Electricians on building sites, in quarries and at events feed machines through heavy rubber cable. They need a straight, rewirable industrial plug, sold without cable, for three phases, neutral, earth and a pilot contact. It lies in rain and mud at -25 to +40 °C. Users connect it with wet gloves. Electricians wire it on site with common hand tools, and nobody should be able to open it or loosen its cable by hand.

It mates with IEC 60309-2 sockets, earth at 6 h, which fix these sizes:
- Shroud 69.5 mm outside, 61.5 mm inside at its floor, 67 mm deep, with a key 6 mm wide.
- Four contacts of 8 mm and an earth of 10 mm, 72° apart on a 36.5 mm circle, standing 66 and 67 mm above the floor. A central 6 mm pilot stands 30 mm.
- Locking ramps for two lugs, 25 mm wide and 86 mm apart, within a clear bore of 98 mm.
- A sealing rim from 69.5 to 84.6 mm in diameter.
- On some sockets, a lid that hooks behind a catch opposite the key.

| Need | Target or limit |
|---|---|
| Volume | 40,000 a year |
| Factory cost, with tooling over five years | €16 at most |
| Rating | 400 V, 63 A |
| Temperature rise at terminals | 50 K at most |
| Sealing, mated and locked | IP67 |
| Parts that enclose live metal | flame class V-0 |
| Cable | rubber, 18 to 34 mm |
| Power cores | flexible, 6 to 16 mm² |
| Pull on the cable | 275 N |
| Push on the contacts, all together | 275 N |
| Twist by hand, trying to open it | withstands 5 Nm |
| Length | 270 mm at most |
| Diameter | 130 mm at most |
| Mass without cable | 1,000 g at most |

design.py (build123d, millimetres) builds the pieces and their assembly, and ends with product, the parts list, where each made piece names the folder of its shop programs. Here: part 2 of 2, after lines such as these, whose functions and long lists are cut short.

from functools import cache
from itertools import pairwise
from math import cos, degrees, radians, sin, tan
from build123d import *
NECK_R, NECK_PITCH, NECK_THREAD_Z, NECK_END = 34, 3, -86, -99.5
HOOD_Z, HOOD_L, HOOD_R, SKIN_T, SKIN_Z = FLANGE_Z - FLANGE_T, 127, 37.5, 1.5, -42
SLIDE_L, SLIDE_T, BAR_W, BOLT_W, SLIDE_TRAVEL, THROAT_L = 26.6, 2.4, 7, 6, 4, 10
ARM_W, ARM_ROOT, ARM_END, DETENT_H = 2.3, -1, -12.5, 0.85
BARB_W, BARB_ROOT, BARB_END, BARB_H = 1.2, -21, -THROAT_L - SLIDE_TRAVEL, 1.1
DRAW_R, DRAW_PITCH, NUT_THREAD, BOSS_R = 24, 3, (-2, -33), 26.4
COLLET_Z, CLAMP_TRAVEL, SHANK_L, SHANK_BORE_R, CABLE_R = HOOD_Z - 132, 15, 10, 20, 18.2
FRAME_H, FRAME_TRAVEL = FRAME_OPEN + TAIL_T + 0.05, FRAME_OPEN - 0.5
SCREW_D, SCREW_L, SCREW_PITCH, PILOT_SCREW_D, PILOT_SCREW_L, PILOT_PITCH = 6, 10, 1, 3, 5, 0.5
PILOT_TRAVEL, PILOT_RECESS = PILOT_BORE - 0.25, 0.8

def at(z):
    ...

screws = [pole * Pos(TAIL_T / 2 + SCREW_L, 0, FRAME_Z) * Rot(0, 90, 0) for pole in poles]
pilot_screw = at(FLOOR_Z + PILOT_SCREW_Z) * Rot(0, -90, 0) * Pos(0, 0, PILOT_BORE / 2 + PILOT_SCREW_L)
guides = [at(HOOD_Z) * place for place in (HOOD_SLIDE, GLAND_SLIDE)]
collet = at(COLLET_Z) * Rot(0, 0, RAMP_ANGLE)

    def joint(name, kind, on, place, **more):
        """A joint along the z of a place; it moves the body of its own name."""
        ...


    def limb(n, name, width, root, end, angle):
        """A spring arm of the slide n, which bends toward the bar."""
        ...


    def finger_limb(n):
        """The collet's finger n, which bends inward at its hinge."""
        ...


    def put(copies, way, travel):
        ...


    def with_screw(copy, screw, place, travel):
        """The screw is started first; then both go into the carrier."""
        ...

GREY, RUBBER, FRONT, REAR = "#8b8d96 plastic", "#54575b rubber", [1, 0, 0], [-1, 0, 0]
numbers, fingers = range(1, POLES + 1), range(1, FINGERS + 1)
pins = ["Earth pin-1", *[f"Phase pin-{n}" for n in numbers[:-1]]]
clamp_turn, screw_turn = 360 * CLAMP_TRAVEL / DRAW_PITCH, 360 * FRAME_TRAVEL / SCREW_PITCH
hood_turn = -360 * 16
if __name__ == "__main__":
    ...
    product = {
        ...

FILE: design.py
        "joints": [
            joint("bayonet", "hinge", "front", at(HOOD_Z)),
            joint("hood", "screw", "front", at(NECK_THREAD_Z), pitch=NECK_PITCH, range=[hood_turn, 0], comes_out=True,
                  after={"hood lock": SLIDE_TRAVEL}, holds_by=["Locking slide-1", "Front part-1"]),
            joint("hood lock", "slide", "hood", guides[0], range=[0, SLIDE_TRAVEL], holds_by=["Locking slide-1", "Hood-1"]),
            joint("gland lock", "slide", "hood", guides[1], range=[0, SLIDE_TRAVEL], holds_by=["Locking slide-2", "Hood-1"]),
            joint("clamp", "slide", "hood", collet * Rot(180, 0, 0), range=[0, CLAMP_TRAVEL]),
            # the nut stays against the hood while it draws the collet; turned on past open, it comes off
            joint("nut", "screw", "clamp", collet, pitch=DRAW_PITCH, range=[0, clamp_turn],
                  after={"gland lock": SLIDE_TRAVEL}, holds_by=["Locking slide-2", "Gland nut-1"]),
            joint("pilot screw", "screw", "front", pilot_screw, pitch=PILOT_PITCH, range=[-360 * PILOT_TRAVEL / PILOT_PITCH, 0]),
            *[joint(f"frame {n}", "slide", "front", place, range=[0, FRAME_TRAVEL]) for n, place in zip(numbers, screws)],
            # a slack screw also floats 0.8 mm between the pin's tail and its keeper
            *[joint(f"screw {n}", "hinge", "front", place, range=[-screw_turn, 0]) for n, place in zip(numbers, screws)],
        ],
        "couples": [{"follows": f"frame {n}", "drive": f"screw {n}", "ratio": -SCREW_PITCH / 360, "between": [f"Terminal frame-{n}", f"Terminal screw-{n}"]} for n in numbers],
        "stops": [
            {"joint": "hood", "at": 0, "between": ["Hood-1", "Front part-1"]},
            {"joint": "clamp", "at": CLAMP_TRAVEL, "between": ["Collet-1", "Hood-1"]},
            *[{"joint": name, "at": end, "between": [copy, "Hood-1"]} for n, name in ((1, "hood lock"), (2, "gland lock"))
              for end, copy in ((0, f"Locking slide-{n}"), (SLIDE_TRAVEL, f"barb {n}"))],
            *[{"joint": f"frame {n}", "at": end, "between": [f"Terminal frame-{n}", pin]} for n, pin in zip(numbers, pins) for end in (0, FRAME_TRAVEL)],
        ],
        "limbs": [limb(n, *arm) for n in (1, 2) for arm in (("detent", ARM_W, ARM_ROOT, ARM_END, 5), ("barb", BARB_W, BARB_ROOT, BARB_END, 8.5))]
                 + [finger_limb(n) for n in fingers],
        # sprung against the ramps, the fingers draw the collet forward until the nut lies on the hood's seat
        "followers": [{"joint": "clamp", "between": ["Gland nut-1", "Hood-1"], "toward": -1}]
                     + [{"joint": name, "between": [name, "Hood-1"], "toward": -1} for name in ("detent 1", "detent 2", *[f"finger {n}" for n in fingers])],
        # the face seal and the three grips are moulded in place, and the threaded pieces screwed on
        "order": [
            {"put": ["Front part-1"]},
            put(["Face seal-1"], FRONT, 80),
            put(["O-ring-1"], REAR, 25),
            {"group": "insert", "steps": [
                {"put": ["Contact carrier-1"]},
                put(pins, REAR, 120),
                *[step for n, place in zip(numbers, screws) for step in with_screw(f"Terminal frame-{n}", f"Terminal screw-{n}", place, 25)],
                *with_screw("Pilot pin-1", "Pilot screw-1", pilot_screw, 85)]},
            put(["@insert"], REAR, 105),
            put(["Carrier cover-1"], REAR, 50),
            {"group": "ring", "steps": [{"put": ["Bayonet ring-1"]}, put(["Ring grip-1"], REAR, 40)]},
            put(["@ring"], REAR, 90),
            {"group": "nut", "steps": [{"put": ["Gland nut-1"]}, put(["Nut grip-1"], REAR, 40), put(["Cable seal-1"], REAR, 25)]},
            {"group": "hood", "steps": [
                {"put": ["Hood-1"]},
                put(["Hood grip-1"], REAR, 105),
                put(["Locking slide-1"], REAR, 28),
                put(["Locking slide-2"], FRONT, 28),
                put(["Gland O-ring-1"], REAR, 15),
                put(["Collet-1"], FRONT, 145),
                put(["@nut"], REAR, 40)]},
            put(["@hood"], REAR, 65),
        ],
        "show": [
            {"move": {"bayonet": 90}, "seconds": 1},
            {"move": {"hood lock": SLIDE_TRAVEL, "gland lock": SLIDE_TRAVEL}, "seconds": 0.4},
            {"move": {"hood": hood_turn}, "seconds": 1.5},
            {"move": {f"screw {n}": -screw_turn * 0.6 for n in numbers}, "seconds": 1},
            {"move": {"hood": 0}, "seconds": 1.5},
            {"move": {"nut": clamp_turn / 2}, "seconds": 1},
            {"move": {"hood lock": 0, "gland lock": 0}, "seconds": 0.4},
        ],
        "stands": False,
        "spec": {
            "mates": [["Front part-1", "CEE 63 5 plug"]],
            "loads": [{"on": copy, "newtons": 275, "way": REAR} for copy in ("Collet-1", "Gland nut-1", "Carrier cover-1")],
            "swap": {"pull": REAR, "grip": "Hood grip-1", "release": "bayonet", "live": False, "tools": False},
            # IP67 holds when mated and locked, and the 10 kA behind a 63 A fuse
            "volts": 400, "amps": 63, "hz": 50, "ka": 10, "watts_lost": 4, "ip": "IP67", "grams": 880, "size": [243, 114, 114],
        },
    }
